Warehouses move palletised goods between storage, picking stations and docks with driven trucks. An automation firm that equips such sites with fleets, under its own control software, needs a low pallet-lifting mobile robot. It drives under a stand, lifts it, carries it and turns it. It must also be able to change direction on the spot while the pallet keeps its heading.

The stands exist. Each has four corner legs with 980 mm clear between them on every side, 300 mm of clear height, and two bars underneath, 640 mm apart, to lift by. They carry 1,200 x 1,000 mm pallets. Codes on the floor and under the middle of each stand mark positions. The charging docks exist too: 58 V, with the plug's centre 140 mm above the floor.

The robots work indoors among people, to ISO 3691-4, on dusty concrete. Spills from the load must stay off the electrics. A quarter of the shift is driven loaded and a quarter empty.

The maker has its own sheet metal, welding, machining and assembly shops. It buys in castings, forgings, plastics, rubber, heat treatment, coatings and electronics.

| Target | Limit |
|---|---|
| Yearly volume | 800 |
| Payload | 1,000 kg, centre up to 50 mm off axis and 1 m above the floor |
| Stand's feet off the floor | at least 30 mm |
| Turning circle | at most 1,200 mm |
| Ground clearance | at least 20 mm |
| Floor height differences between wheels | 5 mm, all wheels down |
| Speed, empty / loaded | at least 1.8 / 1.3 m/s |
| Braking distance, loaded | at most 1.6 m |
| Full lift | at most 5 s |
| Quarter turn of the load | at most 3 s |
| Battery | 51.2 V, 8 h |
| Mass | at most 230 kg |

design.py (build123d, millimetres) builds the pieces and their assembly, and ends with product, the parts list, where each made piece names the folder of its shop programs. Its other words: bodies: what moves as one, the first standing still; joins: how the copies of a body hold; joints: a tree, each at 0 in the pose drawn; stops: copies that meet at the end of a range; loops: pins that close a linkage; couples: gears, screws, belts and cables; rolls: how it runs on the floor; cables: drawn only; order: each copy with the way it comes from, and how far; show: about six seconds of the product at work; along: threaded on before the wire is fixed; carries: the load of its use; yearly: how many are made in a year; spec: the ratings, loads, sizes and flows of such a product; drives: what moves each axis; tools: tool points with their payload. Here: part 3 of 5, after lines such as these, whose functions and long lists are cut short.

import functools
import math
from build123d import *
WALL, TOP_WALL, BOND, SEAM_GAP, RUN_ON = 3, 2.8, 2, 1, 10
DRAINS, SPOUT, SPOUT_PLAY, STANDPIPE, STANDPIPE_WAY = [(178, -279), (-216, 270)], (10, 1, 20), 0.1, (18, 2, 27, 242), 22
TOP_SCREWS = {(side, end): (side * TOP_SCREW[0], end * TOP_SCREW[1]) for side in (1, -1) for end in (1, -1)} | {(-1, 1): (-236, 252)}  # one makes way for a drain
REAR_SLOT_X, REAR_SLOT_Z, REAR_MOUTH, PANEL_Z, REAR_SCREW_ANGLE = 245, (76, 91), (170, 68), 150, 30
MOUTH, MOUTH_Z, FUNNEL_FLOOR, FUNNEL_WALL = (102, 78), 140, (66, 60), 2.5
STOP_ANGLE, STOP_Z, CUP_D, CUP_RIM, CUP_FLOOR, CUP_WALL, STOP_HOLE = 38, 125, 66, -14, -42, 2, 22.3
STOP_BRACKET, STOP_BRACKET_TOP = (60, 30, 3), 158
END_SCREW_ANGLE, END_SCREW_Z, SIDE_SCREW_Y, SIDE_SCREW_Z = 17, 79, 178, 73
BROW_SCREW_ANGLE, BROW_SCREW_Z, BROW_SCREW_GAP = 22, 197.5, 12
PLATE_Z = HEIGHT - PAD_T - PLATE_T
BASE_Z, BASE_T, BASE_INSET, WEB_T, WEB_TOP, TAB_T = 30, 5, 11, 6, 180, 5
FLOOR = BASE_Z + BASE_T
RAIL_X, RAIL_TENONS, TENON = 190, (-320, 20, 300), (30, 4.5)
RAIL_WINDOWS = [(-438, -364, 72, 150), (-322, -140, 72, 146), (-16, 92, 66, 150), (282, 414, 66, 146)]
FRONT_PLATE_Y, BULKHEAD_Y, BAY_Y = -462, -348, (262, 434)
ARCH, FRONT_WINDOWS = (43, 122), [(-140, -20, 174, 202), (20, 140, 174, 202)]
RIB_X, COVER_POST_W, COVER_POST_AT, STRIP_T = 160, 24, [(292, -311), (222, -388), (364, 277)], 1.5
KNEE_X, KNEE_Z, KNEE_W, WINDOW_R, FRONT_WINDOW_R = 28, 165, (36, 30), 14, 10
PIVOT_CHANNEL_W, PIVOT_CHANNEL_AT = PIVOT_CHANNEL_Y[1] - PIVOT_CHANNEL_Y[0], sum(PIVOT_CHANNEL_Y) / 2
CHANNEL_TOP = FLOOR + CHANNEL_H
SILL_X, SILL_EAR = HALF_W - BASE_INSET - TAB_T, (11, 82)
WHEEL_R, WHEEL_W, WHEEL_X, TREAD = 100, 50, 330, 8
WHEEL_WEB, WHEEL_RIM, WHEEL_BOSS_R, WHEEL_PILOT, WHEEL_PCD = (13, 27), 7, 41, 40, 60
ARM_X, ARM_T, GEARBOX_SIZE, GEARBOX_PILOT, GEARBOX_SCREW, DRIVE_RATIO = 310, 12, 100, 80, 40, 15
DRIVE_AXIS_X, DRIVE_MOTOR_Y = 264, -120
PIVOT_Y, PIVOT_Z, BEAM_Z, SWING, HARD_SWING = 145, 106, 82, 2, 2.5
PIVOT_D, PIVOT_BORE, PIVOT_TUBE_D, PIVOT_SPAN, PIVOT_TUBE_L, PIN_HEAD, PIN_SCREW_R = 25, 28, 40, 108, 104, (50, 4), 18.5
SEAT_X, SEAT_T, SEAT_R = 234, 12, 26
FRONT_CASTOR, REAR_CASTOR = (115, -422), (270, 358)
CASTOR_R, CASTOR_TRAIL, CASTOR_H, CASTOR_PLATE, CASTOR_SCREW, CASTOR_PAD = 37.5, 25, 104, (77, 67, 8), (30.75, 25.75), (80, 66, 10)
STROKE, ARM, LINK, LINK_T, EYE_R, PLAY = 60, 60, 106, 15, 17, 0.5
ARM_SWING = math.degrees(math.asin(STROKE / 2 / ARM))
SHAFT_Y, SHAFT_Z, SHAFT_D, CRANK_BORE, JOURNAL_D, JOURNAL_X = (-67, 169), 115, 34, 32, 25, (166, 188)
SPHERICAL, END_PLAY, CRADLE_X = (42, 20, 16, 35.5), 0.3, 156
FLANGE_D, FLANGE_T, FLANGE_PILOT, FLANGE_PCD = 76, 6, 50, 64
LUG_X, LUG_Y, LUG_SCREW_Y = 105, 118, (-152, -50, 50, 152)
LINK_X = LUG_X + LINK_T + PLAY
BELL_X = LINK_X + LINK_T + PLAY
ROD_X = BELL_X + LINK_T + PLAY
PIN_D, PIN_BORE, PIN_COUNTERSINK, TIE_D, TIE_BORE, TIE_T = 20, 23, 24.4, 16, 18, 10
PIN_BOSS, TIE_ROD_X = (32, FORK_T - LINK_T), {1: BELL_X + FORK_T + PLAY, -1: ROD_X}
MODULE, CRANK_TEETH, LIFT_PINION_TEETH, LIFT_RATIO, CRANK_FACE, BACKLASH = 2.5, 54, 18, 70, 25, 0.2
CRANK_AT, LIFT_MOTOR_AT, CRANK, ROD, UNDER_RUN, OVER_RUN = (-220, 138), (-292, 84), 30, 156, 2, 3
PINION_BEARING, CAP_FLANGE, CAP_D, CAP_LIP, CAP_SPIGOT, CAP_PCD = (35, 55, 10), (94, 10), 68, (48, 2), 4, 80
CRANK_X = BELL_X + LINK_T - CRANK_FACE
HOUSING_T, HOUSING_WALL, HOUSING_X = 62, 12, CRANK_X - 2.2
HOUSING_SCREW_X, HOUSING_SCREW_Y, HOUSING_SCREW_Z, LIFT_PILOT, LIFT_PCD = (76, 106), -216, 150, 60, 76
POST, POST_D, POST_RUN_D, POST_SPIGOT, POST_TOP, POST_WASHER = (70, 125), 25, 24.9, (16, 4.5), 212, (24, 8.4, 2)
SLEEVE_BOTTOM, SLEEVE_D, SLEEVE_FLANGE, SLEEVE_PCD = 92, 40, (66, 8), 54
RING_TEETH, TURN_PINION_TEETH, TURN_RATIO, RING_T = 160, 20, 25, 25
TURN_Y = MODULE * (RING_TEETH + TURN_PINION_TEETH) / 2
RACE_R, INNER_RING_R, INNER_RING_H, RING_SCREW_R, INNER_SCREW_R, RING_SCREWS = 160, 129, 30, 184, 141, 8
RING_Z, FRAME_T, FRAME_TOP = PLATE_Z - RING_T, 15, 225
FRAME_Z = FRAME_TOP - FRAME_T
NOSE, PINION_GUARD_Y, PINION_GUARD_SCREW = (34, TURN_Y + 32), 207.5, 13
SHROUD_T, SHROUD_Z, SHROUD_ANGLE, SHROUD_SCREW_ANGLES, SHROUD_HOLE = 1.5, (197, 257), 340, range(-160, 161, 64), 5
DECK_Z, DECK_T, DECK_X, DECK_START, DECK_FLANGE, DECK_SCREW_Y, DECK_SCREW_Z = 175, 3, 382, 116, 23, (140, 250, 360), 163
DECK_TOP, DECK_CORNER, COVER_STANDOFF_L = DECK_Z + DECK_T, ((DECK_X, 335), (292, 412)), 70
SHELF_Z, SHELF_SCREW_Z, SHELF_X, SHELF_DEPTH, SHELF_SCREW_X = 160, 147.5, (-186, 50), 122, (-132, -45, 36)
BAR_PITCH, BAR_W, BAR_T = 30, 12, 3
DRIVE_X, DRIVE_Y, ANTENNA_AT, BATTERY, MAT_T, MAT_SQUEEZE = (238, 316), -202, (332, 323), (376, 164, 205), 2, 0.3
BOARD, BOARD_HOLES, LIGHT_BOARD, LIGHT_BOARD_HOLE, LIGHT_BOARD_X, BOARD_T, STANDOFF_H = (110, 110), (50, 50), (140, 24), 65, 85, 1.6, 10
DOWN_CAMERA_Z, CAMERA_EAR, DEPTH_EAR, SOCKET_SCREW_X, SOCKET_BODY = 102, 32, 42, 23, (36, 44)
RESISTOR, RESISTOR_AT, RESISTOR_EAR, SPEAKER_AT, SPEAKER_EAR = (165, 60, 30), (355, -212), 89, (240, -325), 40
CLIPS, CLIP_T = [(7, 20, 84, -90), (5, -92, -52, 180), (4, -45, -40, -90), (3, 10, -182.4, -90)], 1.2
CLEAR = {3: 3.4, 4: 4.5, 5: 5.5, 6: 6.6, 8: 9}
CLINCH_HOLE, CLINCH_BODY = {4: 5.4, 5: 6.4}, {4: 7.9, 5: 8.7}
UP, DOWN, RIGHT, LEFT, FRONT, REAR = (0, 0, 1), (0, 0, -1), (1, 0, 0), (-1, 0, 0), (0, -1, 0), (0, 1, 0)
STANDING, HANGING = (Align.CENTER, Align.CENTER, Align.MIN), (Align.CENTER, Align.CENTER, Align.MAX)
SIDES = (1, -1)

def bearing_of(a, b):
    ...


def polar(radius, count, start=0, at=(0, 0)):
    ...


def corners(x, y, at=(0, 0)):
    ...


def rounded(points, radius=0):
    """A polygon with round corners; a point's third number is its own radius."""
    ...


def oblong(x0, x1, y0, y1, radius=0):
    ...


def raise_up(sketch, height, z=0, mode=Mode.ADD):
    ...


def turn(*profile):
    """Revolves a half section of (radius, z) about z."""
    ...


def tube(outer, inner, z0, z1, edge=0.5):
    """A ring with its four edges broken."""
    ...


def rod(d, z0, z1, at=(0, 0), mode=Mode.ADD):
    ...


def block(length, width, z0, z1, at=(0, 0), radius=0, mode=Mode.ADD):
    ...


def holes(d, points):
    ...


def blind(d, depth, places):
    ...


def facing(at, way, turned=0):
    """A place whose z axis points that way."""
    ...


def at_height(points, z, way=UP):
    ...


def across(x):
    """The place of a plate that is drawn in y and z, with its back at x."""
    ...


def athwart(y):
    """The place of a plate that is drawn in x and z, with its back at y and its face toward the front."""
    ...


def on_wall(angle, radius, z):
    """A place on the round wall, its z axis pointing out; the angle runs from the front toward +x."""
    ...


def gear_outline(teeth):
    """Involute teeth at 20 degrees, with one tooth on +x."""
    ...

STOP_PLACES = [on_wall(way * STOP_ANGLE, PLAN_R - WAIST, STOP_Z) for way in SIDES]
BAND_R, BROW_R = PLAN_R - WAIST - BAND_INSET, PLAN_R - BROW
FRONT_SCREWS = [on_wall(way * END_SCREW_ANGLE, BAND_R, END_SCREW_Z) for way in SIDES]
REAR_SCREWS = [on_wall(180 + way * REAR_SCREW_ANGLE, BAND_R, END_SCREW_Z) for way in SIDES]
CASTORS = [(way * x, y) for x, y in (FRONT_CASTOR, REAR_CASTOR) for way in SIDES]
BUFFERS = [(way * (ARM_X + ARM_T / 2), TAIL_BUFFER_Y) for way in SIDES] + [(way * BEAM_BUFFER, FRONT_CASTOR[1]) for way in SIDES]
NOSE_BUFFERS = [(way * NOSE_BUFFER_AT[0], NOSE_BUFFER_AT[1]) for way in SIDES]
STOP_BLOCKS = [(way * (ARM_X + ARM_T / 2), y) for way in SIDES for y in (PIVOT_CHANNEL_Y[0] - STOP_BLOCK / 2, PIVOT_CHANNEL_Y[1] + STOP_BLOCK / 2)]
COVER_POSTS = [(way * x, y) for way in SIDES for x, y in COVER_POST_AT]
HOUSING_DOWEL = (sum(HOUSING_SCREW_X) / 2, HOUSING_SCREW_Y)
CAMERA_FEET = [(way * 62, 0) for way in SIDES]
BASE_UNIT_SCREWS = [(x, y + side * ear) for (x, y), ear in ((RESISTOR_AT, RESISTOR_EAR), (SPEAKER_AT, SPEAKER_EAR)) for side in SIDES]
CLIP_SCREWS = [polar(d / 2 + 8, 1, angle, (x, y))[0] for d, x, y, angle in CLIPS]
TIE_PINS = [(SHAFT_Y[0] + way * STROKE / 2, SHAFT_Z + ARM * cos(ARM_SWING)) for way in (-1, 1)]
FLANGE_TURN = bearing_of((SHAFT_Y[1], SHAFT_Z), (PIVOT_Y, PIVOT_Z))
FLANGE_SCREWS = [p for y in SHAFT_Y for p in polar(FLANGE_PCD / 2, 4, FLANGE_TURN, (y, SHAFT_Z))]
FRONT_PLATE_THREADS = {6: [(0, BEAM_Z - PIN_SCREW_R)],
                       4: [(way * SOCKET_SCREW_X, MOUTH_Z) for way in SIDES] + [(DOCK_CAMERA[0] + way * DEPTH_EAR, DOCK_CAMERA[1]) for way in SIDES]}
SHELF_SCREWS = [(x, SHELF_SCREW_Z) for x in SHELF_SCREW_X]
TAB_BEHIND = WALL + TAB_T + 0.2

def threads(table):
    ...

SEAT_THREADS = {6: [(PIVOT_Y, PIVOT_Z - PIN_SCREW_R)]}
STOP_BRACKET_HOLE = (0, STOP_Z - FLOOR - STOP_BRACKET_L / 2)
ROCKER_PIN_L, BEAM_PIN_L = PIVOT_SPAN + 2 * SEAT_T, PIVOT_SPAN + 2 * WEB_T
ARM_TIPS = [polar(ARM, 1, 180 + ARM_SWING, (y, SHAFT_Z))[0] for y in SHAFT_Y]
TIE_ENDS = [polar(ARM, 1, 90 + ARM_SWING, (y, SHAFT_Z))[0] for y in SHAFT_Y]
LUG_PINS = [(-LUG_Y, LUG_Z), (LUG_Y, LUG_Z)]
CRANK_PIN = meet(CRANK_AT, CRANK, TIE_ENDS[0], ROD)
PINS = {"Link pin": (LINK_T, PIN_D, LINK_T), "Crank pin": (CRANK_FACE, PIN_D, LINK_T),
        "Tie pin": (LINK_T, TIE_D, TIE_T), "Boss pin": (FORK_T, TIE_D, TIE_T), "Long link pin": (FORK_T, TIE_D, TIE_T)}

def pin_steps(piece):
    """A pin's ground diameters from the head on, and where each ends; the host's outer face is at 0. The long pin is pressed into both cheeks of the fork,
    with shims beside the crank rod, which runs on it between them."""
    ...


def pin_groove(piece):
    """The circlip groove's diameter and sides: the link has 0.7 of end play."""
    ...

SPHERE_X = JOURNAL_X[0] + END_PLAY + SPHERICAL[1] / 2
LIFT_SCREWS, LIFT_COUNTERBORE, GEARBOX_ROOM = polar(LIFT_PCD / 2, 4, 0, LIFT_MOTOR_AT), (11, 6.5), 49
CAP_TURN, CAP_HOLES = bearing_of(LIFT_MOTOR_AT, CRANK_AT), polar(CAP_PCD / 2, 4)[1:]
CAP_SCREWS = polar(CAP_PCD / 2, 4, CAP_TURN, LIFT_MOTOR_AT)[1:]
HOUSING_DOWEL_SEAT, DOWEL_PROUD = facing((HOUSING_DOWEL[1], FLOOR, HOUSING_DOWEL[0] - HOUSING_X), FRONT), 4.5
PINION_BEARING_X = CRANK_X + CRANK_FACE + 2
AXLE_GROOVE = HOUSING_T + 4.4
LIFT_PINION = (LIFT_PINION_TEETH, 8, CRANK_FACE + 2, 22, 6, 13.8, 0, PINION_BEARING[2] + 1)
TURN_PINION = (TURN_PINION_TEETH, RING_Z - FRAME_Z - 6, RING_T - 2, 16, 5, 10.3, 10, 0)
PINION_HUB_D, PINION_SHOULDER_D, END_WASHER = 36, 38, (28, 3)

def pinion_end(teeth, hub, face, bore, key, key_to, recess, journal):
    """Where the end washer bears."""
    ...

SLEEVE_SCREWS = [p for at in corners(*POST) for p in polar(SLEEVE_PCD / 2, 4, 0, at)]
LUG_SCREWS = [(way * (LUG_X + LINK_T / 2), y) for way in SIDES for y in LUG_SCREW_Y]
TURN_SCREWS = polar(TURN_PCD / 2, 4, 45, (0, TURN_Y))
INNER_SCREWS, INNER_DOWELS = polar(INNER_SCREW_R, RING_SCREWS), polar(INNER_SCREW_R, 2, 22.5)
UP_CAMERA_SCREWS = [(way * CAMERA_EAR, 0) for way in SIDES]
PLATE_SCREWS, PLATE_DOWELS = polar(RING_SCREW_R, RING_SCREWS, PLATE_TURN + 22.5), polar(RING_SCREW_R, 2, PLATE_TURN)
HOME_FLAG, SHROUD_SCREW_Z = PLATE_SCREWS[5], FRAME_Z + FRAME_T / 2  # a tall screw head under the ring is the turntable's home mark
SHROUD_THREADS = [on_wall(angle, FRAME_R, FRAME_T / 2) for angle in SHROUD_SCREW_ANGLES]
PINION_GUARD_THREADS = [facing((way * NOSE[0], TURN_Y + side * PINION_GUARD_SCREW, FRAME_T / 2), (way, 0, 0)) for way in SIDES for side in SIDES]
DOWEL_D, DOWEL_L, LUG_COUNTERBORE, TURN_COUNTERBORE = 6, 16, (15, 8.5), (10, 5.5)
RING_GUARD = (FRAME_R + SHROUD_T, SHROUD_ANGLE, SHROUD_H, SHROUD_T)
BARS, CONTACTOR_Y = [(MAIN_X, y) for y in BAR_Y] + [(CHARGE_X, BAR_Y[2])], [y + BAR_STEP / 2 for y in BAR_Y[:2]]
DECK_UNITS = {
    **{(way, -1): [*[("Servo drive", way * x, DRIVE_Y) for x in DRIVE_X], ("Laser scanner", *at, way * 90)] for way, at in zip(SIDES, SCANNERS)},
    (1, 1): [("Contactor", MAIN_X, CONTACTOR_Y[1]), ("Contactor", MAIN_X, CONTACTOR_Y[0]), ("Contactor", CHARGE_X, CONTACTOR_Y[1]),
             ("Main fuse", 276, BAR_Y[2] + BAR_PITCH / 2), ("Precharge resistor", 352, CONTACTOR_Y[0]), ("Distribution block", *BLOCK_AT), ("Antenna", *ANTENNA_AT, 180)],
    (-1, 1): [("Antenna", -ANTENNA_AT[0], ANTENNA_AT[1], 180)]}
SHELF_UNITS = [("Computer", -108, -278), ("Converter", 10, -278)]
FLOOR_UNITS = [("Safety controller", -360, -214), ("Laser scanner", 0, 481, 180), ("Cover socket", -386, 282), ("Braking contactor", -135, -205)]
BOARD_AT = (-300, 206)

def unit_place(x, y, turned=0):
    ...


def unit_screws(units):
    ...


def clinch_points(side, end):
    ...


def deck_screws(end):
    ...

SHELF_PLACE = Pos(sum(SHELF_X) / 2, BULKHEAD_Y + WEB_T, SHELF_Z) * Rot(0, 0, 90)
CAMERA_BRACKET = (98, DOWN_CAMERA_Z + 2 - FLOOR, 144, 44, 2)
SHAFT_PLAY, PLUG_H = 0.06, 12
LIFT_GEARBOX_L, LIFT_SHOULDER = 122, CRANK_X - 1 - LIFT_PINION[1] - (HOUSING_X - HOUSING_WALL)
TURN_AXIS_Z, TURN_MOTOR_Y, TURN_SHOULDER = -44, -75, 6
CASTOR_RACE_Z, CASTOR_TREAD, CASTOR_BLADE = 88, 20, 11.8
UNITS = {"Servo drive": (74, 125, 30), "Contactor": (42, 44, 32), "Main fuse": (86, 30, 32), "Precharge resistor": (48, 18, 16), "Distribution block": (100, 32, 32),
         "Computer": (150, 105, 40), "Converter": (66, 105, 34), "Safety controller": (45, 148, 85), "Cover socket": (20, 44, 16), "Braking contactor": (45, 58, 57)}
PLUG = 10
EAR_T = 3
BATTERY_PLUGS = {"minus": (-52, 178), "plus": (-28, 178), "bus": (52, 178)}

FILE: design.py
def make_battery():
    length, width, height = BATTERY
    with BuildPart() as pack:
        block(length, width, 0, height, radius=6)
        chamfer(pack.edges().group_by(Axis.Z)[-1], 3)
        with Locations(*[facing((length / 2, y, z), RIGHT) for y, z in BATTERY_PLUGS.values()]):
            Cylinder(8, 10, align=STANDING)
        for way in SIDES:  # grips
            block(100, 26, height - 20, height, (way * 100, -45), 8, Mode.SUBTRACT)
    return pack.part


SOCKET_FACE, CHARGE_PINS, PILOT_PINS = 4, [(0, 12), (0, -12)], [(-13, 0), (13, 0)]


def make_charge_socket():
    with BuildPart() as socket:
        block(56, 50, 0, SOCKET_FACE, radius=4)
        block(*SOCKET_BODY, -24, 0, radius=3)
        holes(CLEAR[4], [(way * SOCKET_SCREW_X, 0) for way in SIDES])
        blind(8, 14, [(*p, SOCKET_FACE) for p in CHARGE_PINS])
        blind(4, 14, [(*p, SOCKET_FACE) for p in PILOT_PINS])
    return socket.part


def contact(d):
    with BuildPart() as pin:
        turn((0, SOCKET_FACE - 14), (d / 2, SOCKET_FACE - 14), (d / 2, SOCKET_FACE + 3, d / 3), (0, SOCKET_FACE + 3))
    return pin.part


def make_push_button():
    with BuildPart() as button:
        turn((0, -26), (6, -26), (6, -16), (8, -16), (8, 0), (10, 0), (10, 1), (8.5, 2), (6.5, 2), (6.5, 3.5, 1), (0, 3.5))
    return button.part


def make_key_switch():
    with BuildPart() as switch:
        turn((0, -26), (6, -26), (6, -16), (8, -16), (8, 0), (10, 0), (10, 3), (8.5, 5), (0, 5))
        block(1.6, 7, -10, 5, mode=Mode.SUBTRACT)
    return switch.part


def make_service_socket():
    with BuildPart() as socket:
        turn((0, -14), (6, -14), (6, 0), (6.9, 0), (6.9, 1.5), (6.4, 2), (3.15, 2), (3.15, -8), (1.2, -8), (1.2, 1), (0, 1))
    return socket.part


SENSOR_L, SENSOR_GAP, HOME_GAP = 45, 2.5, 1.5


def make_proximity_switch():
    """Its face is at z = 0."""
    with BuildPart() as switch:
        rod(12, -SENSOR_L, 0)
    return switch.part


# ======================================================================== Bought: standard parts
SCREW_HEADS = {"ISO4762": {3: (5.5, 3), 4: (7, 4), 5: (8.5, 5), 6: (10, 6), 8: (13, 8)},
               "ISO7380": {3: (5.7, 1.65), 4: (7.6, 2.2), 5: (9.5, 2.75), 6: (10.5, 3.3), 8: (14, 4.4)}, "ISO10642": {8: (17.92, 4.96)}}


def screw(standard, size, length):
    (head, high), r = SCREW_HEADS[standard][size], size / 2
    shank = [(0, -length), (r - 0.4, -length), (r, 0.4 - length)]
    top = 0 if standard == "ISO10642" else high
    with BuildPart() as part:
        if standard == "ISO4762":
            turn(*shank, (r, 0), (head / 2, 0), (head / 2, 0.9 * high), (0.45 * head, high), (0, high))
        elif standard == "ISO7380":
            turn(*shank, (r, 0), (head / 2, 0), (head / 2, 0.15 * high), (0.42 * head, 0.65 * high, high), (0.22 * head, high), (0, high))
        else:
            turn(*shank, (r, -high), (head / 2, 0), (0, 0))
        with BuildSketch(Plane.XY.offset(top)):
            RegularPolygon((0.39 if standard == "ISO4762" else 0.3) * size, 6, major_radius=False)
        extrude(amount=-0.55 * high, mode=Mode.SUBTRACT)
    return part.part


def hexagon(flats, bore, height):
    with BuildPart() as part:
        with BuildSketch():
            RegularPolygon(flats / 2, 6, major_radius=False)
            Circle(bore / 2, mode=Mode.SUBTRACT)
        extrude(amount=height)
    return part.part


COVER_STANDOFF_THREAD = 12


def make_cover_standoff():
    with BuildPart() as standoff:
        with BuildSketch():
            RegularPolygon(4, 6, major_radius=False)
        extrude(amount=COVER_STANDOFF_L)
        blind(5, COVER_STANDOFF_THREAD, [facing((0, 0, 0), DOWN), Pos(0, 0, COVER_STANDOFF_L)])
    return standoff.part


def clinch_nut(size):
    shank, body = CLINCH_HOLE[size] / 2, CLINCH_BODY[size] / 2
    with BuildPart() as nut:
        turn((size / 2, -0.9), (shank, -0.9), (shank, 0), (body, 0), (body, 2), (size / 2, 2))
    return nut.part


def p_clip(d):
    """Drawn closed: the cable runs along y, and the screw is at +x."""
    r, legs = d / 2 + CLIP_T, 2 * CLIP_T
    with BuildPart() as clip:
        with BuildSketch(Plane.XZ):
            add(oblong(0, d / 2 + 13, 0, legs))
            with Locations((0, r)):
                Circle(r)
                Circle(d / 2, mode=Mode.SUBTRACT)
        extrude(amount=5, both=True)
        holes(4.4, [(d / 2 + 8, 0)])
    return clip.part


def edge_strip(window, radius):
    """A U-profile laid round a window in a web; it is drawn about the window's middle, with the web on z = 0."""
    def outline(more):
        x, y = (window[1] - window[0]) / 2 + more, (window[3] - window[2]) / 2 + more
        return oblong(-x, x, -y, y, radius + more)
    with BuildPart() as strip:
        raise_up(outline(0), WEB_T)
        for z in (-1.2, WEB_T):
            raise_up(outline(3), 1.2, z)
        raise_up(outline(-1.5), 3 * WEB_T, -WEB_T, Mode.SUBTRACT)
    return strip.part


def top_strip(length):
    """A straight U-profile along x, on the top edge of a web; the edge is at y = 0 and the web on z = 0."""
    with BuildPart() as strip:
        raise_up(oblong(-length / 2, length / 2, -6, STRIP_T), WEB_T + 2 * STRIP_T, -STRIP_T)
        raise_up(oblong(-length / 2, length / 2, -6, 0), WEB_T, mode=Mode.SUBTRACT)
    return strip.part


def make_dowel():
    with BuildPart() as pin:
        rod(DOWEL_D, 0, DOWEL_L)
        chamfer(pin.edges().filter_by(GeomType.CIRCLE), 0.6)
    return pin.part


def plain_bush(bore, outer, length):
    with BuildPart() as bush:
        tube(outer, bore, 0, length, 0.3)
    return bush.part


def flanged_bush(bore, outer, length, flange):
    wall = (outer - bore) / 2
    with BuildPart() as bush:
        turn((bore / 2, wall - length), (outer / 2 - 0.3, wall - length), (outer / 2, wall - length + 0.8), (outer / 2, 0), (flange / 2, 0), (flange / 2, wall), (bore / 2, wall))
    return bush.part


def circlip(groove, thickness, width, lug):
    """DIN 471, as it sits in its groove."""
    inner, gap = groove / 2, 0.19 * groove
    with BuildPart() as ring:
        with BuildSketch():
            with Locations((0, 0.2 * width)):
                Circle(inner + 0.8 * width)
            with Locations((0, -0.6 * inner)):
                Rectangle(gap + 2 * lug, inner + lug, align=(Align.CENTER, Align.MAX))
            Circle(inner + lug, mode=Mode.INTERSECT)
            Circle(inner, mode=Mode.SUBTRACT)
            Rectangle(gap, inner + 2 * lug, align=(Align.CENTER, Align.MAX), mode=Mode.SUBTRACT)
        extrude(amount=thickness)
    return ring.part


# ======================================================================== Bought: stop button, bearings and standoff
EMERGENCY_STOP_D = 22  # threaded body in the hole
EMERGENCY_STOP_COLLAR = 29.5  # collar diameter
EMERGENCY_STOP_COLLAR_H = 11  # collar height
EMERGENCY_STOP_HEAD = 40  # mushroom head diameter
EMERGENCY_STOP_HEAD_H = 19  # head height
EMERGENCY_STOP_RISE = 39  # head's top above the panel, without a key
EMERGENCY_STOP_TRAVEL = 5  # travel to the latch
EMERGENCY_STOP_KEY_D = 0  # lock barrel in the head, 0 for twist release
EMERGENCY_STOP_PANEL = 2  # panel thickness that it is drawn for
EMERGENCY_STOP_MAX_PANEL = 5  # thickest panel
EMERGENCY_STOP_NUT = 29  # fixing ring diameter
EMERGENCY_STOP_NUT_H = 6  # fixing ring height
EMERGENCY_STOP_DEEP = 47  # depth behind the panel's front, without solder tabs
EMERGENCY_STOP_BLOCK_W = 10  # width of one contact block
EMERGENCY_STOP_BLOCK_L = 38  # length of the contact blocks
EMERGENCY_STOP_BLOCKS = 2  # contact blocks side by side
EMERGENCY_STOP_SCREW = 5.5  # head of a terminal screw, turned from behind (0: solder tabs)
EMERGENCY_STOP_TERM_W = 0  # solder tab's width (0: screw terminals)
EMERGENCY_STOP_TERM_T = 0  # solder tab's thickness
EMERGENCY_STOP_TERM_L = 0  # solder tab's length


def make_emergency_stop_body():
    with BuildPart() as body:
        Cylinder(EMERGENCY_STOP_COLLAR / 2, EMERGENCY_STOP_COLLAR_H, align=(Align.CENTER, Align.CENTER, Align.MIN))
        fillet(body.edges().group_by(Axis.Z)[-1], 1.2)
        Cylinder(EMERGENCY_STOP_D / 2, EMERGENCY_STOP_MAX_PANEL + EMERGENCY_STOP_NUT_H + 2, rotation=(180, 0, 0), align=(Align.CENTER, Align.CENTER, Align.MIN))
        with Locations((0, 0, EMERGENCY_STOP_COLLAR_H)):
            Cylinder(0.41 * EMERGENCY_STOP_D + 0.15, 2 * EMERGENCY_STOP_TRAVEL + 2, mode=Mode.SUBTRACT)  # the head's stem slides here
    return body.part


def make_emergency_stop_head():
    with BuildPart() as head:
        with Locations((0, 0, EMERGENCY_STOP_RISE - EMERGENCY_STOP_HEAD_H / 2)):
            Cylinder(EMERGENCY_STOP_HEAD / 2, EMERGENCY_STOP_HEAD_H)
        fillet(head.edges().group_by(Axis.Z)[-1], 0.5 * EMERGENCY_STOP_HEAD_H)
        fillet(head.edges().group_by(Axis.Z)[0], 1.5)
        with Locations((0, 0, EMERGENCY_STOP_COLLAR_H - 0.8)):
            Cylinder(0.41 * EMERGENCY_STOP_D, EMERGENCY_STOP_RISE - EMERGENCY_STOP_COLLAR_H - 2, align=(Align.CENTER, Align.CENTER, Align.MIN))
        if EMERGENCY_STOP_KEY_D:
            with Locations((0, 0, EMERGENCY_STOP_RISE - 1)):
                Cylinder(EMERGENCY_STOP_KEY_D / 2, 5, align=(Align.CENTER, Align.CENTER, Align.MIN))
            with Locations((0, 0, EMERGENCY_STOP_RISE + 4)):
                Box(2, 0.55 * EMERGENCY_STOP_KEY_D, 6, mode=Mode.SUBTRACT)  # keyway
        else:
            with BuildSketch(Plane.XY.offset(EMERGENCY_STOP_RISE)):  # arrows that show the way to turn
                for a in (0, 120, 240):
                    SlotArc(CenterArc((0, 0), 0.19 * EMERGENCY_STOP_HEAD, a, 60), 0.035 * EMERGENCY_STOP_HEAD)
                    with Locations(Location((0.19 * EMERGENCY_STOP_HEAD * math.cos(math.radians(a)), 0.19 * EMERGENCY_STOP_HEAD * math.sin(math.radians(a)), 0), (0, 0, a + 30))):
                        RegularPolygon(0.07 * EMERGENCY_STOP_HEAD, 3)
            extrude(amount=-0.7, mode=Mode.SUBTRACT)
    return head.part


def make_emergency_stop_nut():
    with BuildPart() as nut:
        with Locations((0, 0, -EMERGENCY_STOP_PANEL - EMERGENCY_STOP_NUT_H / 2)):
            Cylinder(EMERGENCY_STOP_NUT / 2, EMERGENCY_STOP_NUT_H)
            with PolarLocations(EMERGENCY_STOP_NUT / 2, 12):
                Cylinder(0.05 * EMERGENCY_STOP_NUT, EMERGENCY_STOP_NUT_H, mode=Mode.SUBTRACT)
            Cylinder(EMERGENCY_STOP_D / 2, EMERGENCY_STOP_NUT_H, mode=Mode.SUBTRACT)
    return nut.part


def make_emergency_stop_contacts():
    top = -EMERGENCY_STOP_MAX_PANEL - EMERGENCY_STOP_NUT_H - 2
    with BuildPart() as contacts:
        with Locations((0, 0, top - 3)):
            Box(EMERGENCY_STOP_COLLAR, EMERGENCY_STOP_COLLAR, 6)  # coupling on the body's end
        fillet(contacts.edges().filter_by(Axis.Z), 2)
        with Locations((0, 0, (top - 6 - EMERGENCY_STOP_DEEP) / 2)):
            with GridLocations(EMERGENCY_STOP_BLOCK_W, 0, EMERGENCY_STOP_BLOCKS, 1):
                Box(EMERGENCY_STOP_BLOCK_W - 0.3, EMERGENCY_STOP_BLOCK_L, EMERGENCY_STOP_DEEP + top - 6)
        if EMERGENCY_STOP_SCREW:
            with GridLocations(EMERGENCY_STOP_BLOCK_W, EMERGENCY_STOP_BLOCK_L, EMERGENCY_STOP_BLOCKS, 2):
                with Locations((0, 0, 8 - EMERGENCY_STOP_DEEP)):
                    Box(4.5, 12, 4.5, mode=Mode.SUBTRACT)  # the wire goes in at the block's end
            with GridLocations(EMERGENCY_STOP_BLOCK_W, EMERGENCY_STOP_BLOCK_L - 10, EMERGENCY_STOP_BLOCKS, 2):
                with Locations((0, 0, -EMERGENCY_STOP_DEEP)):
                    Cylinder(EMERGENCY_STOP_SCREW / 2 + 0.5, 6, mode=Mode.SUBTRACT)
                with Locations((0, 0, 2.2 - EMERGENCY_STOP_DEEP)):
                    Cylinder(EMERGENCY_STOP_SCREW / 2, 2.4)  # terminal screw, sunk
                with Locations((0, 0, 1 - EMERGENCY_STOP_DEEP)):
                    Box(EMERGENCY_STOP_SCREW, 1, 1.6, mode=Mode.SUBTRACT)
        else:
            with Locations((0, 0, -EMERGENCY_STOP_DEEP - EMERGENCY_STOP_TERM_L / 2)):
                with GridLocations(EMERGENCY_STOP_BLOCK_W, EMERGENCY_STOP_BLOCK_L - 1.6 * EMERGENCY_STOP_TERM_W, EMERGENCY_STOP_BLOCKS, 2):
                    Box(EMERGENCY_STOP_TERM_W, EMERGENCY_STOP_TERM_T, EMERGENCY_STOP_TERM_L)
    return contacts.part


def race(radius, bottom, top, middle, ball, play=0):
    r, half = radius + play, ball / 2 + play
    return [(r, bottom), (r, middle - half), (r + ball / 2, middle - half), (r + ball / 2, middle + half), (r, middle + half), (r, top)]


RACE_Z, RACE_BALL, INNER_COUNTERBORE = RING_Z + 10, 10, (14, 9)


def make_slewing_outer_ring():
    with BuildPart() as ring:
        raise_up(gear_outline(RING_TEETH), RING_T)
        revolve(Plane.XZ * rounded([(0, 0), *race(RACE_R, 0, RING_T, RACE_Z - RING_Z, RACE_BALL, SHAFT_PLAY), (0, RING_T)]), Axis.Z, mode=Mode.SUBTRACT)
        threads({8: PLATE_SCREWS, DOWEL_D: PLATE_DOWELS})
    return ring.part


def make_slewing_inner_ring():
    with BuildPart() as ring:
        turn((INNER_RING_R, 0), *race(RACE_R, 0, INNER_RING_H, RACE_Z - FRAME_TOP, RACE_BALL), (INNER_RING_R, INNER_RING_H))
        holes(DOWEL_D, INNER_DOWELS)
        with Locations(*[(*p, INNER_RING_H) for p in INNER_SCREWS]):
            CounterBoreHole(CLEAR[8] / 2, INNER_COUNTERBORE[0] / 2, INNER_COUNTERBORE[1])
    return ring.part


def pinion_bearing_ring(d, play):
    bore, outer, width = PINION_BEARING
    with BuildPart() as ring:
        turn((d / 2, 0), *race((bore + outer) / 4 - 1, 0, width, width / 2, 4, play), (d / 2, width))
    return ring.part


def make_spherical_inner_ring():
    _, width, _, sphere = SPHERICAL
    with BuildPart() as ring:
        Sphere(sphere / 2)
        Cylinder(sphere, width, mode=Mode.INTERSECT)
        holes(JOURNAL_D, [(0, 0)])
    return ring.part

def make_spherical_outer_ring():
    outer, _, width, sphere = SPHERICAL
    with BuildPart() as ring:
        Cylinder(outer / 2, width)
        Sphere((sphere + SHAFT_PLAY) / 2, mode=Mode.SUBTRACT)
    return ring.part


HEXAGON_STANDOFF_M = 3  # thread, major diameter
HEXAGON_STANDOFF_L = 10  # length
HEXAGON_STANDOFF_AF = 5.5  # width across flats
HEXAGON_STANDOFF_DEPTH = 5.0  # thread depth from each end; half of L where it runs right through


def make_hexagon_standoff_standoff():
    up = (Align.CENTER, Align.CENTER, Align.MIN)
    with BuildPart() as standoff:
        Cylinder(0.59 * HEXAGON_STANDOFF_AF, HEXAGON_STANDOFF_L, align=up)
        chamfer(standoff.edges().filter_by(GeomType.CIRCLE), 0.08 * HEXAGON_STANDOFF_AF)  # turned ends, which cut the hexagon's corners
        with BuildSketch():
            RegularPolygon(HEXAGON_STANDOFF_AF / 2, 6, major_radius=False, rotation=30)
        extrude(amount=HEXAGON_STANDOFF_L, mode=Mode.INTERSECT)
        with Locations((0, 0, 0), (0, 0, HEXAGON_STANDOFF_L - HEXAGON_STANDOFF_DEPTH)):
            Cylinder(HEXAGON_STANDOFF_M / 2, HEXAGON_STANDOFF_DEPTH, align=up, mode=Mode.SUBTRACT)  # threads, at their major diameter
    return standoff.part


# ======================================================================== Where each copy goes, on which body, and in what order
PLACES, BODIES, JOINS = {}, {"chassis": []}, []


def copies(piece, body, *places):
    first = len(PLACES.setdefault(piece, [])) + 1
    PLACES[piece] += places
    names = [f"{piece}-{first + k}" for k in range(len(places))]
    BODIES.setdefault(body, []).extend(names)
    return names


def place_of(name):
    piece, _, k = name.rpartition("-")
    return PLACES[piece][int(k) - 1]


def axis_of(place):
    return [round(v, 4) + 0.0 for v in Plane(place).z_dir]


def put(names, way=UP, travel=260):
    return [{"put": names, "from": list(way), "travel": travel}]


def fit(piece, body, places, travel=40, join=None, back=False):
    """Copies that go in along their own z axis; join is (the copy that holds them, how)."""
    names, ways = copies(piece, body, *places), {}
    for name, place in zip(names, places):
        ways.setdefault(tuple(-v + 0.0 if back else v for v in axis_of(place)), []).append(name)
        if join:
            JOINS.append([name, *join])
    return [step for way, some in ways.items() for step in put(some, way, travel)]


def screws(size, body, places):
    """All screws are class 10.9, with a locking patch on the thread."""
    return fit(f"Screw {size}", body, places, int(size.split("x")[1].split()[0]) + 4)


def last(piece, back=0):
    return f"{piece}-{len(PLACES[piece]) - back}"


def first(names):
    return [{"put": names}]


def weld(names, *others):
    JOINS.extend([name, other, "weld"] for name in names for other in others)  # MIG fillets
    return names


def group(name, steps, way=UP, travel=260, **words):
    return [{"group": name, "steps": steps}, {"put": ["@" + name], **(words or {"from": list(way), "travel": travel})}]


def beside(points, x, way=None):
    """Places at x on points in y and z; they face outward unless told otherwise."""
    return [facing((x, *p), way or (math.copysign(1, x), 0, 0)) for p in points]


def before(points, y, way=FRONT):
    return [facing((x, y, z), way) for x, z in points]


def near(way, x, thickness):
    """The lower x of something so thick that begins at x on the right side, or of its twin on the left."""
    return x if way > 0 else -x - thickness


def in_side(x, at, angle=0):
    return across(x) * Pos(*at) * Rot(0, 0, angle)


def middle(window):
    return sum(window[:2]) / 2, sum(window[2:]) / 2


NAMES = {1: "right", -1: "left"}


def build_chassis():
    steps = first(base := copies("Base plate", "chassis", Pos(0, 0, BASE_Z)))
    steps += put(pivot := weld(copies("Pivot channel", "chassis", Pos(0, PIVOT_CHANNEL_AT, FLOOR) * Rot(0, 0, -90)), *base))
    steps += put(rails := weld(copies("Rail", "chassis", *[across(near(way, RAIL_X, WEB_T)) for way in SIDES]), *base, *pivot))
    steps += put(weld(copies("Post channel", "chassis", Pos(0, -POST[1], FLOOR) * Rot(0, 0, -90)), *base, *rails))
    for piece, y in (("Bulkhead", BULKHEAD_Y), ("Front plate", FRONT_PLATE_Y), ("Bay wall", BAY_Y[0]), ("Rear wall", BAY_Y[1])):
        steps += put(weld(copies(piece, "chassis", athwart(y + WEB_T)), *base, *rails))
    steps += put(weld(copies("Knee", "chassis", Pos(0, 0, KNEE_Z)), rails[0], "Bulkhead-1", "Front plate-1"))
    steps += put(weld(copies("Pivot seat", "chassis", *[across(near(way, x, SEAT_T)) for way in SIDES for x in (SEAT_X, SEAT_X + SEAT_T + PIVOT_SPAN)]), *pivot))
    steps += put(weld(copies("Rocker stop", "chassis", *at_height(STOP_BLOCKS, FLOOR)), *base, *pivot))
    for piece, y, foot in (("Front cradle", SHAFT_Y[0], base), ("Rear cradle", SHAFT_Y[1], pivot)):
        steps += put(weld(copies(piece, "chassis", *[in_side(near(way, CRADLE_X, TAB_T), (y, SHAFT_Z)) for way in SIDES]), *foot))
    for turned, feet in ((0, base + pivot), (180, base)):
        steps += put(weld(copies("Sill", "chassis", *[Rot(0, 0, turned) * across(near(way, SILL_X, TAB_T)) for way in SIDES]), *feet))
    steps += put(weld(copies("Cover post", "chassis", *[in_side(x - WEB_T / 2, (y, 0)) for x, y in COVER_POSTS]), *base))
    steps += put(weld(copies("Cover tab", "chassis", *[place * Pos(0, -END_SCREW_Z, -TAB_BEHIND) for place in FRONT_SCREWS + REAR_SCREWS]), *base))
    behind_cup = Pos(0, -STOP_BRACKET_HOLE[1], CUP_FLOOR - CUP_WALL - STOP_BRACKET[1])
    steps += put(weld(copies("Stop bracket", "chassis", *[place * behind_cup for place in STOP_PLACES]), *base))
    steps += put(weld(copies("Standpipe", "chassis", *at_height(DRAINS, STANDPIPE[2])), *base))
    for way, rail in zip(SIDES, rails):
        steps += put(weld(copies("Brow tab", "chassis", on_wall(way * BROW_SCREW_ANGLE, BROW_R - TAB_BEHIND, 0)), *base, rail))
    for way, rail in zip(SIDES, rails):
        steps += fit("Rail edge strip", "chassis", [in_side(near(way, RAIL_X, WEB_T), middle(RAIL_WINDOWS[0]))], 12, (rail, "clamp"))
    steps += fit("Front edge strip", "chassis", before(map(middle, FRONT_WINDOWS), FRONT_PLATE_Y + WEB_T), 12, ("Front plate-1", "clamp"))
    steps += fit("Rubber buffer", "chassis", at_height(BUFFERS, FLOOR)) + fit("Nose buffer", "chassis", at_height(NOSE_BUFFERS, FLOOR))
    steps += screws("M6x10 button", "chassis", at_height(BUFFERS + NOSE_BUFFERS, BASE_Z, DOWN))
    for d, x, y, angle in CLIPS:
        steps += fit(f"Cable clip {d}", "chassis", [Pos(x, y, FLOOR) * Rot(0, 0, angle)])
    steps += screws("M4x8 button", "chassis", at_height(CLIP_SCREWS, FLOOR + 2 * CLIP_T))
    for piece, at in (("Brake resistor", RESISTOR_AT), ("Speaker", SPEAKER_AT)):
        steps += put(copies(piece, "chassis", Pos(*at, FLOOR) * Rot(0, 0, 90)))
    steps += screws("M4x8 button", "chassis", at_height(BASE_UNIT_SCREWS, FLOOR + EAR_T)) + mount_units(FLOOR_UNITS, BASE_Z, BASE_T, "M4x12 button")
    camera = first(bracket := copies("Camera bracket", "chassis", Pos(0, 0, FLOOR)))
    camera += fit("Clinch nut M4", "chassis", at_height(UP_CAMERA_SCREWS, FLOOR + CAMERA_BRACKET[1]), 10, (bracket[0], "press"))
    camera += fit("Code camera", "chassis", at_height([(0, 0)], DOWN_CAMERA_Z, DOWN), 100)
    camera += screws("M4x8 button", "chassis", at_height(UP_CAMERA_SCREWS, DOWN_CAMERA_Z - EAR_T, DOWN))
    steps += group("floor camera", camera) + screws("M5x8 button", "chassis", at_height(CAMERA_FEET, FLOOR + CAMERA_BRACKET[4]))
    steps += put(copies("Guide post", "chassis", *at_height(corners(*POST), FLOOR))) + fit("Post washer", "chassis", at_height(corners(*POST), BASE_Z, DOWN), 10)
    steps += screws("M8x20 button", "chassis", at_height(corners(*POST), BASE_Z - POST_WASHER[2], DOWN))
    return steps + put(copies("Rest collar", "chassis", *at_height(corners(*POST), CHANNEL_TOP)))


def gearmotor(kind, case_body, rotor_body, output_body, place, motor_place, output_turn=0):
    names = copies(f"{kind} gearbox", case_body, place) + copies(f"{kind} output", output_body, place * Rot(0, 0, output_turn))
    for part in ("stator", "brake", "encoder"):
        names += copies(f"{kind} {part}", case_body, motor_place)
    return names + copies(f"{kind} rotor", rotor_body, motor_place)


def pinned(piece, body, place, *hosts):
    """A pin pressed in from behind its hosts, and the place of its circlip."""
    length, _, link_t = PINS[piece]
    steps = fit(piece, body, [place], length + link_t + 8, back=True)
    JOINS.extend([last(piece), host, "press"] for host in hosts)
    return steps, place * Pos(0, 0, pin_groove(piece)[1] + 0.05) * Rot(0, 0, 90)


def ring_pair(kind, inner_body, outer_body, place):
    return copies(f"{kind} inner ring", inner_body, place) + copies(f"{kind} outer ring", outer_body, place)


def bushed(piece, body, x, start, end):
    """A link from start to end in y and z, with its two bushes."""
    steps = first(names := copies(piece, body, in_side(x, start, bearing_of(start, end))))
    return steps + fit("Tie bush" if piece == "Tie rod" else "Link bush", body, beside([start, end], x, RIGHT), 20, (names[0], "press"))


CRANK_ANGLE = bearing_of(CRANK_AT, CRANK_PIN)
MESH = bearing_of(CRANK_AT, LIFT_MOTOR_AT)
PINION_ANGLE = MESH - 180 + ((MESH - CRANK_ANGLE) * CRANK_TEETH - 180) / LIFT_PINION_TEETH
LIFT_FACE = HOUSING_X - HOUSING_WALL


def build_lift_drive():
    steps = first(housing := copies("Crank housing", "chassis", across(HOUSING_X)))
    steps += fit("Axle bush", "chassis", [*beside([CRANK_AT], HOUSING_X), *beside([CRANK_AT], HOUSING_X - HOUSING_T, LEFT)], 30, (housing[0], "press"))
    steps += fit("Dowel", "chassis", at_height([HOUSING_DOWEL], FLOOR - DOWEL_PROUD), 20, (housing[0], "press"), back=True)
    motor = facing((LIFT_FACE - LIFT_GEARBOX_L, *LIFT_MOTOR_AT), LEFT, 180)
    steps += put(gearmotor("Lift", "chassis", "lift rotor", "lift pinion", in_side(LIFT_FACE, LIFT_MOTOR_AT), motor, PINION_ANGLE), LEFT, 120)
    steps += screws("M6x16", "chassis", beside(LIFT_SCREWS, HOUSING_X - LIFT_COUNTERBORE[1]))
    crank = first(wheel := copies("Crank wheel", "crank", in_side(CRANK_X, CRANK_AT, CRANK_ANGLE)))
    pin, clip = pinned("Crank pin", "crank", *beside([CRANK_PIN], CRANK_X + CRANK_FACE), wheel[0])
    crank += pin + fit("Crank axle", "crank", beside([CRANK_AT], CRANK_X), 30, (wheel[0], "press"), back=True)
    steps += group("crank", crank, RIGHT, 100) + fit("Axle circlip", "crank", beside([CRANK_AT], CRANK_X - AXLE_GROOVE - 0.05, LEFT), 10)
    gear = first(copies("Lift pinion", "lift pinion", in_side(LIFT_FACE + LIFT_SHOULDER, LIFT_MOTOR_AT, PINION_ANGLE)))
    gear += put(rings := ring_pair("Pinion bearing", "lift pinion", "chassis", *beside([LIFT_MOTOR_AT], PINION_BEARING_X)), RIGHT, 15)
    JOINS.append([rings[0], "Lift pinion-1", "press"])
    end = LIFT_FACE + LIFT_SHOULDER + pinion_end(*LIFT_PINION)
    steps += group("lift pinion", gear, RIGHT, 60) + fit("End washer", "lift pinion", beside([LIFT_MOTOR_AT], end))
    steps += screws("M6x16 button", "lift pinion", beside([LIFT_MOTOR_AT], end + END_WASHER[1]))
    steps += fit("Pinion cap", "chassis", [in_side(HOUSING_X, LIFT_MOTOR_AT, CAP_TURN)], 55)
    return steps + screws("M6x20", "chassis", beside(CAP_SCREWS, HOUSING_X + CAP_FLANGE[1])), clip


def build_lift_shaft(k, body):
    """The front shaft has the drive crank on the right, and gets the crank rod before its pin; the rear one has a boss there."""
    at, clips, cranks = (SHAFT_Y[k], SHAFT_Z), {}, {}
    steps = first(shaft := copies("Lift shaft", body, in_side(0, at)))
    for way, piece in zip(SIDES, ("Right bell crank" if k else "Drive crank", "Left bell crank")):
        cranks[way] = copies(piece, body, in_side(near(way, BELL_X, LINK_T), at, 90 + ARM_SWING))
        steps += put(weld(cranks[way], *shaft), (way, 0, 0), 60)
    boss = weld(copies("Pin boss", body, *beside([TIE_ENDS[k]], BELL_X + LINK_T)), *cranks[1]) if k else []
    steps += put(boss, RIGHT, 20) if boss else group("crank rod", bushed("Crank rod", "crank rod", ROD_X, CRANK_PIN, TIE_ENDS[0]), FRONT, 60)
    for way in SIDES:
        piece, hosts = (("Boss pin" if boss else "Long link pin"), cranks[way] + boss) if way > 0 else ("Tie pin", cranks[way])
        pin, clips[way] = pinned(piece, body, *beside([TIE_ENDS[k]], way * (BELL_X + PINS[piece][0])), *hosts)
        low, clip = pinned("Link pin", body, *beside([ARM_TIPS[k]], way * BELL_X, (-way, 0, 0)), *cranks[way])
        name = f"{body.split()[0]} {NAMES[way]} link"
        steps += pin + low + group(name, bushed("Lift link", name, near(way, LINK_X, LINK_T), ARM_TIPS[k], LUG_PINS[k]), (-way, 0, 0), 25) + fit("Pin circlip", body, [clip], 8)
    return steps, clips


def build_lift():
    """Drive and linkage are built in a bench fixture and lowered in with it: the housing with its dowel into the base plate, the shafts into their cradles.
    The bearings then come through the rails."""
    drive, crank_clip = build_lift_drive()
    front, front_clips = build_lift_shaft(0, "front shaft")
    rear, rear_clips = build_lift_shaft(1, "rear shaft")
    bench = front + group("lift drive", drive, path=[[-25, 0, 0], [0, -200, 0]]) + fit("Pin circlip", "crank", [crank_clip], 8)
    bench += group("rear shaft", rear, REAR, 200)
    for way in SIDES:
        name = f"{NAMES[way]} tie rod"
        bench += group(name, bushed("Tie rod", name, near(way, TIE_ROD_X[way], TIE_T), *TIE_ENDS), (way, 0, 0), 30)
        bench += fit("Tie circlip", "front shaft", [front_clips[way]], 8) + fit("Tie circlip", "rear shaft", [rear_clips[way]], 8)
    steps = group("lift", bench)
    steps += screws("M8x20 button", "chassis", at_height([(x, HOUSING_SCREW_Y) for x in HOUSING_SCREW_X], BASE_Z, DOWN))
    steps += screws("M8x20", "chassis", before([(x, HOUSING_SCREW_Z) for x in HOUSING_SCREW_X], BULKHEAD_Y))
    for way in SIDES:
        for end, y in zip(("front", "rear"), SHAFT_Y):
            bearing = first(housing := copies("Shaft bearing", "chassis", facing((way * (RAIL_X + WEB_T), y, SHAFT_Z), (way, 0, 0), way * FLANGE_TURN)))
            bearing += put(rings := ring_pair("Spherical", f"{end} shaft", "chassis", *beside([(y, SHAFT_Z)], way * SPHERE_X)), (-way, 0, 0), 25)
            JOINS.append([rings[1], housing[0], "press"])
            steps += group(f"{end} {NAMES[way]} shaft bearing", bearing, path=[[way * 30, 0, 0], [0, 0, 200]])
        steps += screws("M6x12 button", "chassis", beside(FLANGE_SCREWS, way * (RAIL_X + WEB_T + FLANGE_T)))
    face = BELL_X + LINK_T + pin_steps("Tie pin")[-1][1] + SENSOR_GAP
    return steps + fit("Proximity switch", "chassis", beside(TIE_PINS, -face, RIGHT), 30, back=True) + fit("Sensor nut", "chassis", beside(TIE_PINS, -RAIL_X - WEB_T))


def build_lug_bars():
    steps = []
    for way in SIDES:
        bar, clips = first(lug := copies("Lug bar", "lift frame", Rot(0, 0, 90 - 90 * way) * across(LUG_X))), []
        for place in beside(LUG_PINS, way * (LUG_X + LINK_T)):
            pin, clip = pinned("Link pin", "lift frame", place, lug[0])
            bar, clips = bar + pin, clips + [clip]
        steps += group(f"{NAMES[way]} lug bar", bar, path=[[-way * 21, 0, 0], [0, 0, 120]]) + fit("Pin circlip", "lift frame", clips, 8)
    return steps


def build_turntable():
    body, turn_at, on_frame = "lift frame", (0, TURN_Y), Pos(0, 0, FRAME_Z)
    frame = first(copies("Lift frame", body, on_frame))
    for k, at in enumerate(corners(*POST)):
        guide = first(sleeve := copies("Guide sleeve", body, Pos(*at, FRAME_Z)))
        for z in (SLEEVE_BOTTOM + 31, SLEEVE_BOTTOM + 1):
            guide += fit("Guide bush", body, at_height([at], z), 70, (sleeve[0], "press"), back=True)
        frame += group(f"guide {k + 1}", guide, DOWN, 20)
    frame += screws("M6x20", body, at_height(SLEEVE_SCREWS, FRAME_Z - SLEEVE_FLANGE[1], DOWN))
    motor = facing((0, TURN_Y + TURN_MOTOR_Y, FRAME_Z + TURN_AXIS_Z), FRONT, 90)
    half_tooth = 180 / TURN_PINION_TEETH
    frame += put(gearmotor("Turn", body, "turn rotor", "turn pinion", Pos(*turn_at, FRAME_Z), motor, half_tooth), DOWN, 60)
    frame += screws("M5x20", body, at_height(TURN_SCREWS, FRAME_TOP - TURN_COUNTERBORE[1]))
    frame += fit("Proximity switch", body, at_height([HOME_FLAG], RING_Z - SCREW_HEADS["ISO4762"][8][1] - HOME_GAP), 30, back=True)
    frame += fit("Sensor nut", body, at_height([HOME_FLAG], FRAME_Z, DOWN))
    frame += put(copies("Ring guard", body, on_wall(0, RING_GUARD[0], sum(SHROUD_Z) / 2)), UP, 40)
    frame += put(copies("Pinion guard", body, facing((0, PINION_GUARD_Y, sum(SHROUD_Z) / 2), REAR)), REAR, 60)
    frame += screws("M4x8 button", body, [on_frame * place * Pos(0, 0, SHROUD_T) for place in SHROUD_THREADS + PINION_GUARD_THREADS])
    steps = group("lift frame", frame) + screws("M8x20", body, at_height(LUG_SCREWS, FRAME_TOP - LUG_COUNTERBORE[1]))
    steps += fit("Stop washer", "chassis", at_height(corners(*POST), POST_TOP)) + screws("M8x16 button", "chassis", at_height(corners(*POST), POST_TOP + TAB_T))
    steps += fit("Code camera", body, at_height([(0, 0)], FRAME_TOP)) + screws("M4x12 button", body, at_height(UP_CAMERA_SCREWS, FRAME_TOP + EAR_T))
    ring = first(copies("Slewing outer ring", "turntable", Pos(0, 0, RING_Z)) + copies("Slewing inner ring", body, Pos(0, 0, FRAME_TOP)))
    ring += screws("M8x10", "turntable", at_height([HOME_FLAG], RING_Z, DOWN))
    ring += fit("Dowel", body, at_height(INNER_DOWELS, FRAME_TOP - DOWEL_L / 2), 20, ("Slewing inner ring-1", "press"), back=True)
    ring += fit("Dowel", "turntable", at_height(PLATE_DOWELS, PLATE_Z - DOWEL_L / 2), 20, ("Slewing outer ring-1", "press"))
    steps += group("slewing ring", ring, UP, 60) + screws("M8x35", body, at_height(INNER_SCREWS, FRAME_TOP + INNER_RING_H - INNER_COUNTERBORE[1]))
    end = FRAME_Z + TURN_SHOULDER + pinion_end(*TURN_PINION)
    steps += fit("Turn pinion", "turn pinion", [Pos(*turn_at, FRAME_Z + TURN_SHOULDER) * Rot(0, 0, half_tooth)], 60)
    return steps + fit("End washer", "turn pinion", at_height([turn_at], end)) + screws("M6x16 button", "turn pinion", at_height([turn_at], end + END_WASHER[1]))


def build_castor(body, name, at):
    names = copies("Castor plate", body, Pos(*at, 0)) + copies("Castor fork", f"{name} swivel", Pos(*at, 0))
    names += copies("Castor wheel", f"{name} castor", *[facing((at[0] + way * (CASTOR_BLADE / 2 + 0.1), at[1] - CASTOR_TRAIL, CASTOR_R), (way, 0, 0)) for way in SIDES])
    steps = put(names, DOWN, 110)
    for way in SIDES:  # the screws come up beside the wheels, so that a castor is changed from underneath
        points = [(at[0] + way * CASTOR_SCREW[0], at[1] + side * CASTOR_SCREW[1]) for side in SIDES]
        pair = copies("Screw M8x16 button", body, *at_height(points, CASTOR_H - CASTOR_PLATE[2], DOWN))
        steps.append({"put": pair, "path": [[0, 0, -17], [way * 6, 0, 0], [0, 0, -100]]})
    return steps


def pivot_bushes(body, tube_place):
    return fit("Pivot bush", body, [tube_place * Rot(180, 0, 0), tube_place * Pos(0, 0, PIVOT_TUBE_L)], 25, (last("Pivot tube"), "press"))


def build_rocker(way):
    side, out, inward = NAMES[way], (way, 0, 0), (-way, 0, 0)
    body, castor, pivot, axle = f"{side} rocker", (way * REAR_CASTOR[0], REAR_CASTOR[1]), (PIVOT_Y, PIVOT_Z), (0, WHEEL_R)
    steps = first(arm := copies("Rocker arm", body, across(near(way, ARM_X, ARM_T))))
    tube_place, = beside([pivot], way * (SEAT_X + SEAT_T + (PIVOT_SPAN - PIVOT_TUBE_L) / 2))
    steps += put(hub := weld(copies("Pivot tube", body, tube_place), *arm), out, 70) + put(pad := weld(copies("Castor pad", body, Pos(*castor, CASTOR_H)), *arm), inward, 20)
    steps += put(weld(copies("Rocker tail", body, across(castor[0] - ARM_T / 2)), *hub, *pad), inward, 60)
    steps += pivot_bushes(body, tube_place)
    motor = facing((way * DRIVE_AXIS_X, DRIVE_MOTOR_Y, WHEEL_R), FRONT)
    steps += put(gearmotor("Drive", body, f"{side} rotor", f"{side} wheel", *beside([axle], way * ARM_X), motor), inward, 60)
    steps += screws("M8x25", body, beside(corners(GEARBOX_SCREW, GEARBOX_SCREW, axle), way * (ARM_X + ARM_T)))
    wheel = first(hub := copies("Wheel hub", f"{side} wheel", *beside([axle], way * WHEEL_X)))
    wheel += [{"put": copies("Tyre", f"{side} wheel", *beside([axle], way * WHEEL_X)), "from": list(out), "travel": WHEEL_W + 5}]
    JOINS.append([last("Tyre"), hub[0], "overmould"])
    steps += group(f"{side} wheel", wheel, out, 40) + screws("M8x30", f"{side} wheel", beside(polar(WHEEL_PCD / 2, 6, 0, axle), way * (WHEEL_X + WHEEL_WEB[1])))
    steps, head = group(body, steps + build_castor(body, f"rear {side}", castor)), SEAT_X + ROCKER_PIN_L
    steps += fit("Rocker pin", "chassis", [facing((way * head, *pivot), out, 180 * (way < 0))], ROCKER_PIN_L + 5)
    return steps + screws("M6x12 button", "chassis", beside(SEAT_THREADS[6], way * (head + PIN_HEAD[1])))


def build_beam():
    body = "castor beam"
    steps = first(beam := copies("Castor beam", body, athwart(FRONT_CASTOR[1] + ARM_T / 2)))
    tube_place, = before([(0, BEAM_Z)], BULKHEAD_Y - (PIVOT_SPAN - PIVOT_TUBE_L) / 2)
    steps += put(weld(copies("Pivot tube", body, tube_place), *beam), REAR, 50) + put(weld(copies("Castor pad", body, *at_height(CASTORS[:2], CASTOR_H)), *beam), DOWN, 20)
    steps = group(body, steps + pivot_bushes(body, tube_place)) + fit("Beam pin", "chassis", before([(0, BEAM_Z)], FRONT_PLATE_Y), BEAM_PIN_L + 5)
    steps += screws("M6x10 button", "chassis", before(FRONT_PLATE_THREADS[6], FRONT_PLATE_Y - PIN_HEAD[1]))
    return steps + [step for way, at in zip(SIDES, CASTORS) for step in build_castor(body, f"front {NAMES[way]}", at)]


def mount_units(units, z, thickness=DECK_T, size="M4x8 button"):
    """Units that are screwed on from under a plate."""
    steps = []
    for name, *at in units:
        steps += put(copies(name, "chassis", Pos(0, 0, z + thickness) * unit_place(*at)), UP, 20)
    return steps + screws(size, "chassis", at_height(unit_screws(units), z, DOWN))


def build_deck(piece, side, end):
    steps = first(deck_copy := copies(piece, "chassis", Pos(0, 0, DECK_Z)))
    steps += fit("Clinch nut M5", "chassis", at_height(clinch_points(side, end), DECK_Z, DOWN), 10, (deck_copy[0], "press")) + mount_units(DECK_UNITS[side, end], DECK_Z)
    post = [TOP_SCREWS[side, end]]
    steps += fit("Cover standoff", "chassis", at_height(post, DECK_TOP)) + screws("M5x12 button", "chassis", at_height(post, DECK_Z, DOWN))
    if piece == "Control deck":
        feet = corners(*BOARD_HOLES, BOARD_AT)
        steps += fit("Board standoff", "chassis", at_height(feet, DECK_TOP)) + screws("M3x8 button", "chassis", at_height(feet, DECK_Z, DOWN))
        steps += fit("Control board", "chassis", at_height([BOARD_AT], DECK_TOP + STANDOFF_H)) + screws("M3x6 button", "chassis", at_height(feet, DECK_TOP + STANDOFF_H + BOARD_T))
    if piece == "Power deck":
        top = DECK_TOP + UNITS["Contactor"][2] + PLUG
        steps += fit("Bus bar", "chassis", at_height(BARS, top), 10)
        steps += screws("M5x10 button", "chassis", at_height([(x, y + way * BAR_PITCH / 2) for x, y in BARS for way in SIDES], top + BAR_T))
    flange = copies("Screw M5x8 button", "chassis", *beside(deck_screws(end), side * (RAIL_X + WEB_T + DECK_T)))
    steps = group(piece.lower(), steps) + put(flange[:len(DECK_SCREW_Y)], (side, 0, 0), 12)
    return steps + [{"put": [name], "path": [[side * 50, 0, 0], [0, 0, 120]]} for name in flange[len(DECK_SCREW_Y):]]  # the tongue's screw comes down beside the wheel


def build_shelf():
    steps = first(shelf := copies("Computer shelf", "chassis", SHELF_PLACE))
    steps += fit("Clinch nut M5", "chassis", before(SHELF_SCREWS, BULKHEAD_Y + WEB_T + DECK_T, REAR), 10, (shelf[0], "press")) + mount_units(SHELF_UNITS, SHELF_Z)
    return group("computer shelf", steps) + screws("M5x12 button", "chassis", before(SHELF_SCREWS, BULKHEAD_Y))


PANEL_PLACE = facing((0, BAY_Y[1] + WEB_T, PANEL_Z), REAR, 180)
SOCKET_PLACE, = before([(0, MOUTH_Z)], FRONT_PLATE_Y - WALL)


def build_stop_button(place, panel=EMERGENCY_STOP_PANEL):
    steps = put(copies("Stop button body", "chassis", place) + copies("Stop button head", "chassis", place), axis_of(place), 70)
    steps += fit("Stop button nut", "chassis", [place * Pos(0, 0, EMERGENCY_STOP_PANEL - panel)], 20, back=True)
    return steps + fit("Stop button contacts", "chassis", [place], 20, back=True)
